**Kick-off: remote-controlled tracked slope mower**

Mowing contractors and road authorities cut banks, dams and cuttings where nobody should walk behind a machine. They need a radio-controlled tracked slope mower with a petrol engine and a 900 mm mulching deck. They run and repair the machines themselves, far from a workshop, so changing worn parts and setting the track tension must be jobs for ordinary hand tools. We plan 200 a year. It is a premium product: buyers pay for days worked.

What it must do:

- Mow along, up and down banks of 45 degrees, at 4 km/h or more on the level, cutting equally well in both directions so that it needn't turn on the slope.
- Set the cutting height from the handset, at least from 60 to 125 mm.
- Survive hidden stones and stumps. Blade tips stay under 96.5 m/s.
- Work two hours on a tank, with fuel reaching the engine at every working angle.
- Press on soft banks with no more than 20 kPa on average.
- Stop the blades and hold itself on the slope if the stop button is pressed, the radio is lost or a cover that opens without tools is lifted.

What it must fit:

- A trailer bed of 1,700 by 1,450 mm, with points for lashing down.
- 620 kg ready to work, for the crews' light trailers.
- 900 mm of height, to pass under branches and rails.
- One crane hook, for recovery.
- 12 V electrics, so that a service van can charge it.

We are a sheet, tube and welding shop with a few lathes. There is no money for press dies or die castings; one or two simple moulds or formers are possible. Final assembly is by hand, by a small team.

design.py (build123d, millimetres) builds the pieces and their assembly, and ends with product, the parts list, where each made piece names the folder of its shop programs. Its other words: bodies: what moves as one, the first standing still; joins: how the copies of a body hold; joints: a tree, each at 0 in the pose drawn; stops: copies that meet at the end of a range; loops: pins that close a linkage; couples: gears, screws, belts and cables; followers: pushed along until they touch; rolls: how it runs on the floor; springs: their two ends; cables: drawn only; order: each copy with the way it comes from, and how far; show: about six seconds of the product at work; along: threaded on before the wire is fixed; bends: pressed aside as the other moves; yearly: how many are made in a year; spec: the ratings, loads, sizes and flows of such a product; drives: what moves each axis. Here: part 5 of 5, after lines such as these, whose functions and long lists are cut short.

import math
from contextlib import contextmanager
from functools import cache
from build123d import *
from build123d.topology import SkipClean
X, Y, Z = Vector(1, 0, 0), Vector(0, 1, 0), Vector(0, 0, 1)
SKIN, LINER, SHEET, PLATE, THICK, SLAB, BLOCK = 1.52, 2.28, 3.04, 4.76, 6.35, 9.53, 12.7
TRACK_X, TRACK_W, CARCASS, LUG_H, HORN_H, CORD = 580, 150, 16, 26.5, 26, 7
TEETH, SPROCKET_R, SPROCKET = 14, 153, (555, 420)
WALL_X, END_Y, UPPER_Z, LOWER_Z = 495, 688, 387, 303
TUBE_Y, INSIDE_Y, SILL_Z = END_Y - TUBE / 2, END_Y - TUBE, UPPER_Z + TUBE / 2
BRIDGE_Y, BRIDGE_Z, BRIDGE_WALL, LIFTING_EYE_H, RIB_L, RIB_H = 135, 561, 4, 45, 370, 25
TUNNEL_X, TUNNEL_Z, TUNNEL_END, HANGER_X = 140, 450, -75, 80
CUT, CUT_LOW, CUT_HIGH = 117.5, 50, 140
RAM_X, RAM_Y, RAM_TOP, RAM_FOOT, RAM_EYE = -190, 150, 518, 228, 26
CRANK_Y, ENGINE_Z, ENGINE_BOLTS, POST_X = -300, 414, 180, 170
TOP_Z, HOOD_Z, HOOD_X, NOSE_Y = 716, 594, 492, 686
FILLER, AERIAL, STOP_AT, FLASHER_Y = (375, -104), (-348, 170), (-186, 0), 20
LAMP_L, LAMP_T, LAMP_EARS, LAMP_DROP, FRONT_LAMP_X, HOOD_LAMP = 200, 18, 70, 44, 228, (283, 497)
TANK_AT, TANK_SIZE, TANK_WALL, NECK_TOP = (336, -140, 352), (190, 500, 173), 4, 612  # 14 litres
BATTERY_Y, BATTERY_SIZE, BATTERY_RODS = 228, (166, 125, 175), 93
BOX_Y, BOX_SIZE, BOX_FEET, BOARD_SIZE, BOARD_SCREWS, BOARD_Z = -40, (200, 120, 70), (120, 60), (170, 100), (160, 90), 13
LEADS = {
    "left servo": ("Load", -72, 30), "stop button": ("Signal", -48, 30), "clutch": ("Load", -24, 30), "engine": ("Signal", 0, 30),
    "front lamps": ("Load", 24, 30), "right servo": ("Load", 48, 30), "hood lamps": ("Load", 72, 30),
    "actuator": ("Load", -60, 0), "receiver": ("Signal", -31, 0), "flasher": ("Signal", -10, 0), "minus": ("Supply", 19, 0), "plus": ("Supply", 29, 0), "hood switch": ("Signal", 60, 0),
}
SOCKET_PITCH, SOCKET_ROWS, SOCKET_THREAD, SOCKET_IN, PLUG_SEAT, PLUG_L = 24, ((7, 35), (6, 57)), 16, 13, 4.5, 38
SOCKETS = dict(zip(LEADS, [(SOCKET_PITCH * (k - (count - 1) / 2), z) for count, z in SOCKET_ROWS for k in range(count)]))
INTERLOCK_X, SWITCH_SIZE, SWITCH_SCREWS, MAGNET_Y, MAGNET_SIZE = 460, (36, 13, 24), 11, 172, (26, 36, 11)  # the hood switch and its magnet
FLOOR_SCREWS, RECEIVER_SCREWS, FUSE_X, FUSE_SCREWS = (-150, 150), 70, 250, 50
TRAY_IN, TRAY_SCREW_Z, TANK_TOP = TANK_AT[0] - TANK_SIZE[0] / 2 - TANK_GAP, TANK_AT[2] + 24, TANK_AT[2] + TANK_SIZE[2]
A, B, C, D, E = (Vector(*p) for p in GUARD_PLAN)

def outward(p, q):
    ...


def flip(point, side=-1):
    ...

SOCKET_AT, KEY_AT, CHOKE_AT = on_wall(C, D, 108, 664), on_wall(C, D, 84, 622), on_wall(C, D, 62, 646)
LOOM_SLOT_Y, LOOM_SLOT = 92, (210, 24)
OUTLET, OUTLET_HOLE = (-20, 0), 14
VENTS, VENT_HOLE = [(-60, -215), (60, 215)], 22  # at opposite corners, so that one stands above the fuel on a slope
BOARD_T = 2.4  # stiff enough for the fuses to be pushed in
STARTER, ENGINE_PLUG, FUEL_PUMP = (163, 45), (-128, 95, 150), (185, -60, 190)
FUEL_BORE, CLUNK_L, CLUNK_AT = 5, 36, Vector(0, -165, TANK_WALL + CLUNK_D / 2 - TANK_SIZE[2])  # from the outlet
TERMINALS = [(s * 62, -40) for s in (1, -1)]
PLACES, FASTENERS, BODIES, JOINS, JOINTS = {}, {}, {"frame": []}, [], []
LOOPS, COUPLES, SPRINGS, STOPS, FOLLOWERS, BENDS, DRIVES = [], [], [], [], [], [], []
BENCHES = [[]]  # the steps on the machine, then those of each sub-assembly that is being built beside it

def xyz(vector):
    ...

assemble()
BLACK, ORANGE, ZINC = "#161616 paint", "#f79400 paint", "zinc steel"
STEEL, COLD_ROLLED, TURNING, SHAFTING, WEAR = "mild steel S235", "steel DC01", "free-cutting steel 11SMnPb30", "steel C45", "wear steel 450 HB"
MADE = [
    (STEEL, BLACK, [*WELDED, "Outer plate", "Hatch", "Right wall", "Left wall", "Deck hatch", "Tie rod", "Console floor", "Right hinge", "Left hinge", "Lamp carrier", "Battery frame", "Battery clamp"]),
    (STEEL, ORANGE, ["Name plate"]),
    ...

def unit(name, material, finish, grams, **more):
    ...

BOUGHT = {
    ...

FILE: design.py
    "Hood buffer": {"bought": "FOOT 20x7"},
    "Clinch stud M6x16": {"bought": "STUD M6x16", "finish": ORANGE},
    "Spindle key": unit("parallel key DIN 6885 A 8 x 7 x 32", SHAFTING, "steel", 13),
    "Inch key": unit("parallel key 1/4 inch x 95", SHAFTING, "steel", 30),
    "Support washer": unit("hardened support washer 25 x 33 x 2", SHAFTING, "steel", 6),
    "Shaft washer": unit("thick washer DIN 6340 13", SHAFTING, ZINC, 32),
    **{f"{part} ring {size}": unit(f"sealed {kind} {size}-2RS C3, ISO 15", "bearing steel 100Cr6", "steel", round(grams * share))
       for size, kind, grams in ((6004, "ball bearing", 69), (2204, "self-aligning ball bearing", 140), (6205, "ball bearing", 128)) for part, share in (("Inner", 0.3), ("Outer", 0.7))},
}
PIECES = {name: {"folder": name.lower().replace(" ", "_").replace("-", "_"), "material": material, "finish": finish} for material, finish, names in MADE for name in names}
for name in ("Bridge", "Lifting eye", "Inner cross tube"):  # the first two carry the whole machine on a crane, the third the actuator's full force
    PIECES[name]["material"] = "structural steel S355"


def cable(d, *corners, finish="black rubber"):
    """A cable laid from corner to corner; a body's name among them says what carries it from there on."""
    body, points = "frame", []
    for corner in corners:
        if isinstance(corner, str):
            body = corner
        else:
            points.append((body, Vector(corner)))
    ways = [(q - p).normalized() for (_, p), (_, q) in zip(points, points[1:])]
    through = [(*points[0], ways[0])]
    for (body, p), before, after in zip(points[1:], ways, ways[1:]):
        reach = 3.6 * d * math.tan(math.radians(before.get_angle(after)) / 2) + 1
        through += [(body, p - before * reach, before), (body, p + after * reach, after)]
    return {"d": d, "finish": finish, "through": [[body, xyz(p), xyz(way)] for body, p, way in [*through, (*points[-1], ways[-1])]]}


def pigtail(lead, d):
    """Inside the box, from a header of the board to its socket."""
    (_, x, y), (socket, z) = LEADS[lead], SOCKETS[lead]
    start = BOARD_Z + BOARD_T + HEADER_H * (z > SOCKET_ROWS[0][1])  # the lower row's cores bend inside their plugs
    return cable(d, (x, BOX_Y + y, HOOD_Z + start), (x, BOX_Y + y, HOOD_Z + z), (socket, BOX_Y + BOX_SIZE[1] / 2 - SOCKET_IN, HOOD_Z + z), finish=RED if lead == "plus" else "black rubber")


def from_plug(lead, y):
    x, z = SOCKETS[lead]
    return (x, BOX_Y + BOX_SIZE[1] / 2 + PLUG_SEAT + PLUG_L, HOOD_Z + z), (x, y, HOOD_Z + z)


def down_from_plug(lead, z):
    """Through the slot in the console's floor; the upper row passes behind the lower."""
    y = LOOM_SLOT_Y + (4.5 if SOCKETS[lead][1] == SOCKET_ROWS[1][1] else -5)
    return *from_plug(lead, y), (SOCKETS[lead][0], y, z)


def behind_wall(point, side, depth):
    return flip(point - outward(C, D) * depth, side)


RIDES, RED, HEADER_H = "inner frame", "red plastic", 10
MINUS, PLUS = ((x, BATTERY_Y + y, TUNNEL_Z + BATTERY_SIZE[2] + 6) for x, y in TERMINALS[::-1])
FRONT_VENT, REAR_VENT, FUEL_OUT = (Vector(TANK_AT[0] + x, TANK_AT[1] + y, TANK_TOP + 8) for x, y in (*VENTS, OUTLET))
VENT_HOSE_X = 250  # tied to the front tank strap, inboard of the hood's front edge, which swings down to the tank
LAMP_FEED_X, LAMP_END_X, LAMP_LEAD_Z = 280, FRONT_LAMP_X + LAMP_L / 2, 337  # the front lamps' feed passes under the tank's tray, away from the exhaust
LAMP_LINK = [(LAMP_END_X, -656, LAMP_LEAD_Z), (LAMP_END_X + 22, -656, LAMP_LEAD_Z), (LAMP_END_X + 22, -683, 365)]  # tied under the upper tube, which shades it from the exhaust

# Supply: one 12 V rail from the 24 Ah battery; mowing with the lamps on takes 15 A, and the engine's stator gives 16.
#   Battery plus through the 150 A fuse to the starter's stud, where the stator's regulator also ends; battery minus to the engine block; 25 mm2.
#   Through the 40 A fuse and the key switch's relay to the controller, and from it back to the battery, 6 mm2 each, 34 A at most, on a 50 A header.
#   Key switch and charging socket have blade fuses of 5 and 15 A.
#   Each branch of the board has a blade fuse. Behind F1, 3 A, a regulator makes 5 V, 0.3 A, for processor, CAN driver and the actuator's potentiometer.
# Lift actuator, 14 A peak: F2, 20 A, reversing relays K1 and K2; 2 x 2.5 mm2 and three cores for the potentiometer, on a 23 A header.
# Swash servos, 4 A each, and the transaxles' spring brakes, 2 A each: F3 and F4, 10 A, servo signals, brake switch Q2.
# Blade clutch, 4.7 A while charging: F5, 7.5 A, switch Q1. Engine plug: F6, 3 A, start relay by Q5, the run relay that frees ignition and fuel by Q6.
# Lamps, 4 x 1 A: F7, 7.5 A, switch Q3. Flasher, 0.5 A: F1, switch Q4. Receiver and tilt sensor: F1 and CAN, which the TVS array D11 clamps at its header.
# Stop, in two channels: each runs through one contact of the stop button, of the receiver's stop output and of the hood switch, to the coil of K3 or K4.
#   The two relays lie in series and feed actuator, servos, brakes, clutch and run relay; the processor reads both back, and tries each alone before a start.
#   Without them the pumps centre, the brakes set, the clutch brakes the blade and the engine stops.
# The leads to engine and clutch are tied on top of the tunnel, which keeps them from the belt; the battery's minus lead is tied at the rear holes only, and arches from there to follow the lift.
# The ties, and the plugs that come with the bought units, are not drawn
CABLES = [
    *(pigtail(lead, {"actuator": 7, "minus": 5.5, "plus": 5.5}.get(lead, 4)) for lead in LEADS),
    cable(5.5, *down_from_plug("left servo", 560), (-330, 87, 560), (-330, 87, 440), (-371, 300, 440), (-371, 340, 460), (-371, 374, 460)),
    cable(5, *down_from_plug("stop button", 520), (*STOP_AT, 520), (*STOP_AT, HOOD_Z - SHEET - 44)),
    cable(4, *down_from_plug("clutch", 475), (-90, 60, TUNNEL_Z + 2.5), (-90, -62, TUNNEL_Z + 2.5), (-170, -62, TUNNEL_Z + 2.5), (-225, -62, 420), RIDES, (-225, -200, 370), (-160, -250, 362), (-70, -250, 362)),
    cable(6, *down_from_plug("engine", 465), (-60, 52, TUNNEL_Z + 3.5), (-60, -75, TUNNEL_Z + 3.5), RIDES, (-128, -150, 480), (-128, -195, 500), (-128, -195, 551)),
    cable(5, *down_from_plug("front lamps", 462), (218, 87, 462), (218, 40, 362), (218, -300, 362), (218, -340, LAMP_LEAD_Z), (LAMP_FEED_X, -400, LAMP_LEAD_Z), (LAMP_FEED_X, 3 - INSIDE_Y, LAMP_LEAD_Z)),
    cable(5.5, *down_from_plug("right servo", 480), (130, 100, 480), (170, 230, 462), (371, 290, 460), (371, 340, 460), (371, 374, 460)),
    cable(5, *from_plug("hood lamps", 90), (125, 135, 620), (150, 235, 605), (170, 250, 575), (300, 300, 560), (300, 590, 530), (300, 615, 497), (300, 643.9, 497)),
    cable(9, *down_from_plug("actuator", 490), (-130, 50, 480), "actuator", (-220, 50, 470), (-220, RAM_Y - 29, 470)),
    cable(6, *from_plug("receiver", 112), (-140, 150, 615), (-145, 186, 590), (-145, 186, 525), (AERIAL[0] + 58, 186, 525)),
    cable(3, *from_plug("flasher", 78), (SOCKETS["flasher"][0], 78, 690), (0, FLASHER_Y, 690), (0, FLASHER_Y, TOP_Z)),
    cable(5.5, *from_plug("minus", 90), (MINUS[0], 135, 675), (MINUS[0], 160, 668), MINUS),
    cable(5.5, *from_plug("plus", 112), (110, 140, 645), (170, 168, 600), (170, 168, 555), (FUSE_X - 38, 168, 555), finish=RED),
    cable(5, *down_from_plug("hood switch", 534), (300, 125, 534), (380, 160, 534), (410, 160, BRIDGE_Z), (INTERLOCK_X - SWITCH_SIZE[0] / 2, 160, BRIDGE_Z)),
    *(cable(4, (s * 371, 426, 475), (s * 371, 460, 475), (s * 410, 477, 440), (s * 410, 477, 378), (s * 373, 477, 378)) for s in (1, -1)),
    cable(5, *LAMP_LINK, *(flip(p) for p in reversed(LAMP_LINK))),
    cable(4, (230, 643.9, 497), (230, 626, 497), (-230, 626, 497), (-230, 643.9, 497)),
    cable(9, PLUS, (135, PLUS[1], PLUS[2]), (135, PLUS[1], 520), (FUSE_X - 38, PLUS[1], 520), finish=RED),
    cable(9, MINUS, (-115, MINUS[1], MINUS[2]), (-115, MINUS[1], 470), (-115, 75, 470), (-30, 20, 470), RIDES, (25, -95, 545), (0, -150, 480), (0, -168, 480)),
    cable(9, (FUSE_X + 20, 177, 489), (FUSE_X + 20, 177, 410), (190, 150, 410), (190, -40, 470), RIDES, (STARTER[0], -150, 520), (STARTER[0], CRANK_Y + STARTER[1] + 35, 520), finish=RED),
    cable(5, behind_wall(KEY_AT, 1, 30), behind_wall(KEY_AT, 1, 52), behind_wall(KEY_AT, 1, 52) - Z * 62, (205, 60, 520), (222, 140, 460), (222, 170, 460), (222, 170, 489)),
    cable(4, behind_wall(SOCKET_AT, -1, 30), behind_wall(SOCKET_AT, -1, 56), behind_wall(SOCKET_AT, -1, 56) - Z * 90, (-100, -80, 574), (150, 40, 574), (180, 100, 500), (180, 165, 500), (FUSE_X - 38, 165, 500)),
    cable(4, (4 - WALL_X, -44, 530), (4 - WALL_X, 180, 530), (AERIAL[0] - 58, 180, 530)),
    cable(8, FUEL_OUT - X * 26, (216, FUEL_OUT.Y, FUEL_OUT.Z), (216, -290, 490), RIDES, (205, -360, 490), (180, -360, 545), (180, -360, 591)),  # fuel hose
    cable(6, REAR_VENT - Y * 26, REAR_VENT - Y * 50, (380, -10, 545), (VENT_HOSE_X, -70, 545), (VENT_HOSE_X, -280, 545), FRONT_VENT + Y * 50, FRONT_VENT + Y * 26),  # vent hose
    cable(6, FRONT_VENT - Y * 26, FRONT_VENT - Y * 52, (232, -400, 545), RIDES, (228, -400, 650), (170, -500, 660), (95, -500, 660)),  # vent hose to the air cleaner
    cable(4, behind_wall(CHOKE_AT, 1, 22), behind_wall(CHOKE_AT, 1, 42), (212, -215, 640), RIDES, (212, -330, 638), (150, -450, 638), (42, -470, 638)),  # choke
]

TURN = 2 * math.pi * (SPROCKET_R + CORD)  # travel for one turn of the sprockets

product = {
    "name": "Radio-controlled tracked slope mower",
    "yearly": 200,
    "pieces": PIECES | BOUGHT | FASTENERS,
    "bodies": BODIES | {"frame": []},
    "joins": JOINS,  # welds are MAG, but TIG on the mulching ring and spots on the spine; bolts in tapped holes go in with thread locker
    "joints": JOINTS,
    "loops": LOOPS,
    "couples": COUPLES,
    "followers": FOLLOWERS,
    "springs": SPRINGS,
    "bends": BENDS,
    "stops": STOPS,
    "drives": DRIVES,
    "rolls": {"along": [0, 1, 0], "wheels": []},
    "cables": CABLES,
    "order": BENCHES[0],
    "show": [
        {"move": {"cutting height": CUT_LOW - CUT, "crankshaft": 720}, "seconds": 1.5},
        {"move": {"right swash plate": 18, "left swash plate": 18}, "light": True, "seconds": 0.5},
        {"move": {"roll": TURN, "right sprocket": 360, "left sprocket": 360, "crankshaft": 3600}, "seconds": 2.5, "steady": True},
        {"move": {"cutting height": CUT_HIGH - CUT, "right swash plate": 0, "left swash plate": 0, "crankshaft": 4320}, "seconds": 1.5},
    ],
    "spec": {
        "size": [1520, 1310, None],
        "grams": 502000,
        "volts": 12,
        "flows": [{"of": "petrol", "in": xyz(FUEL_OUT - Z * 8 + CLUNK_AT - Y * (CLUNK_L - 2)), "out": xyz(FUEL_OUT - X * 24), "bore": 4}],
    },
}
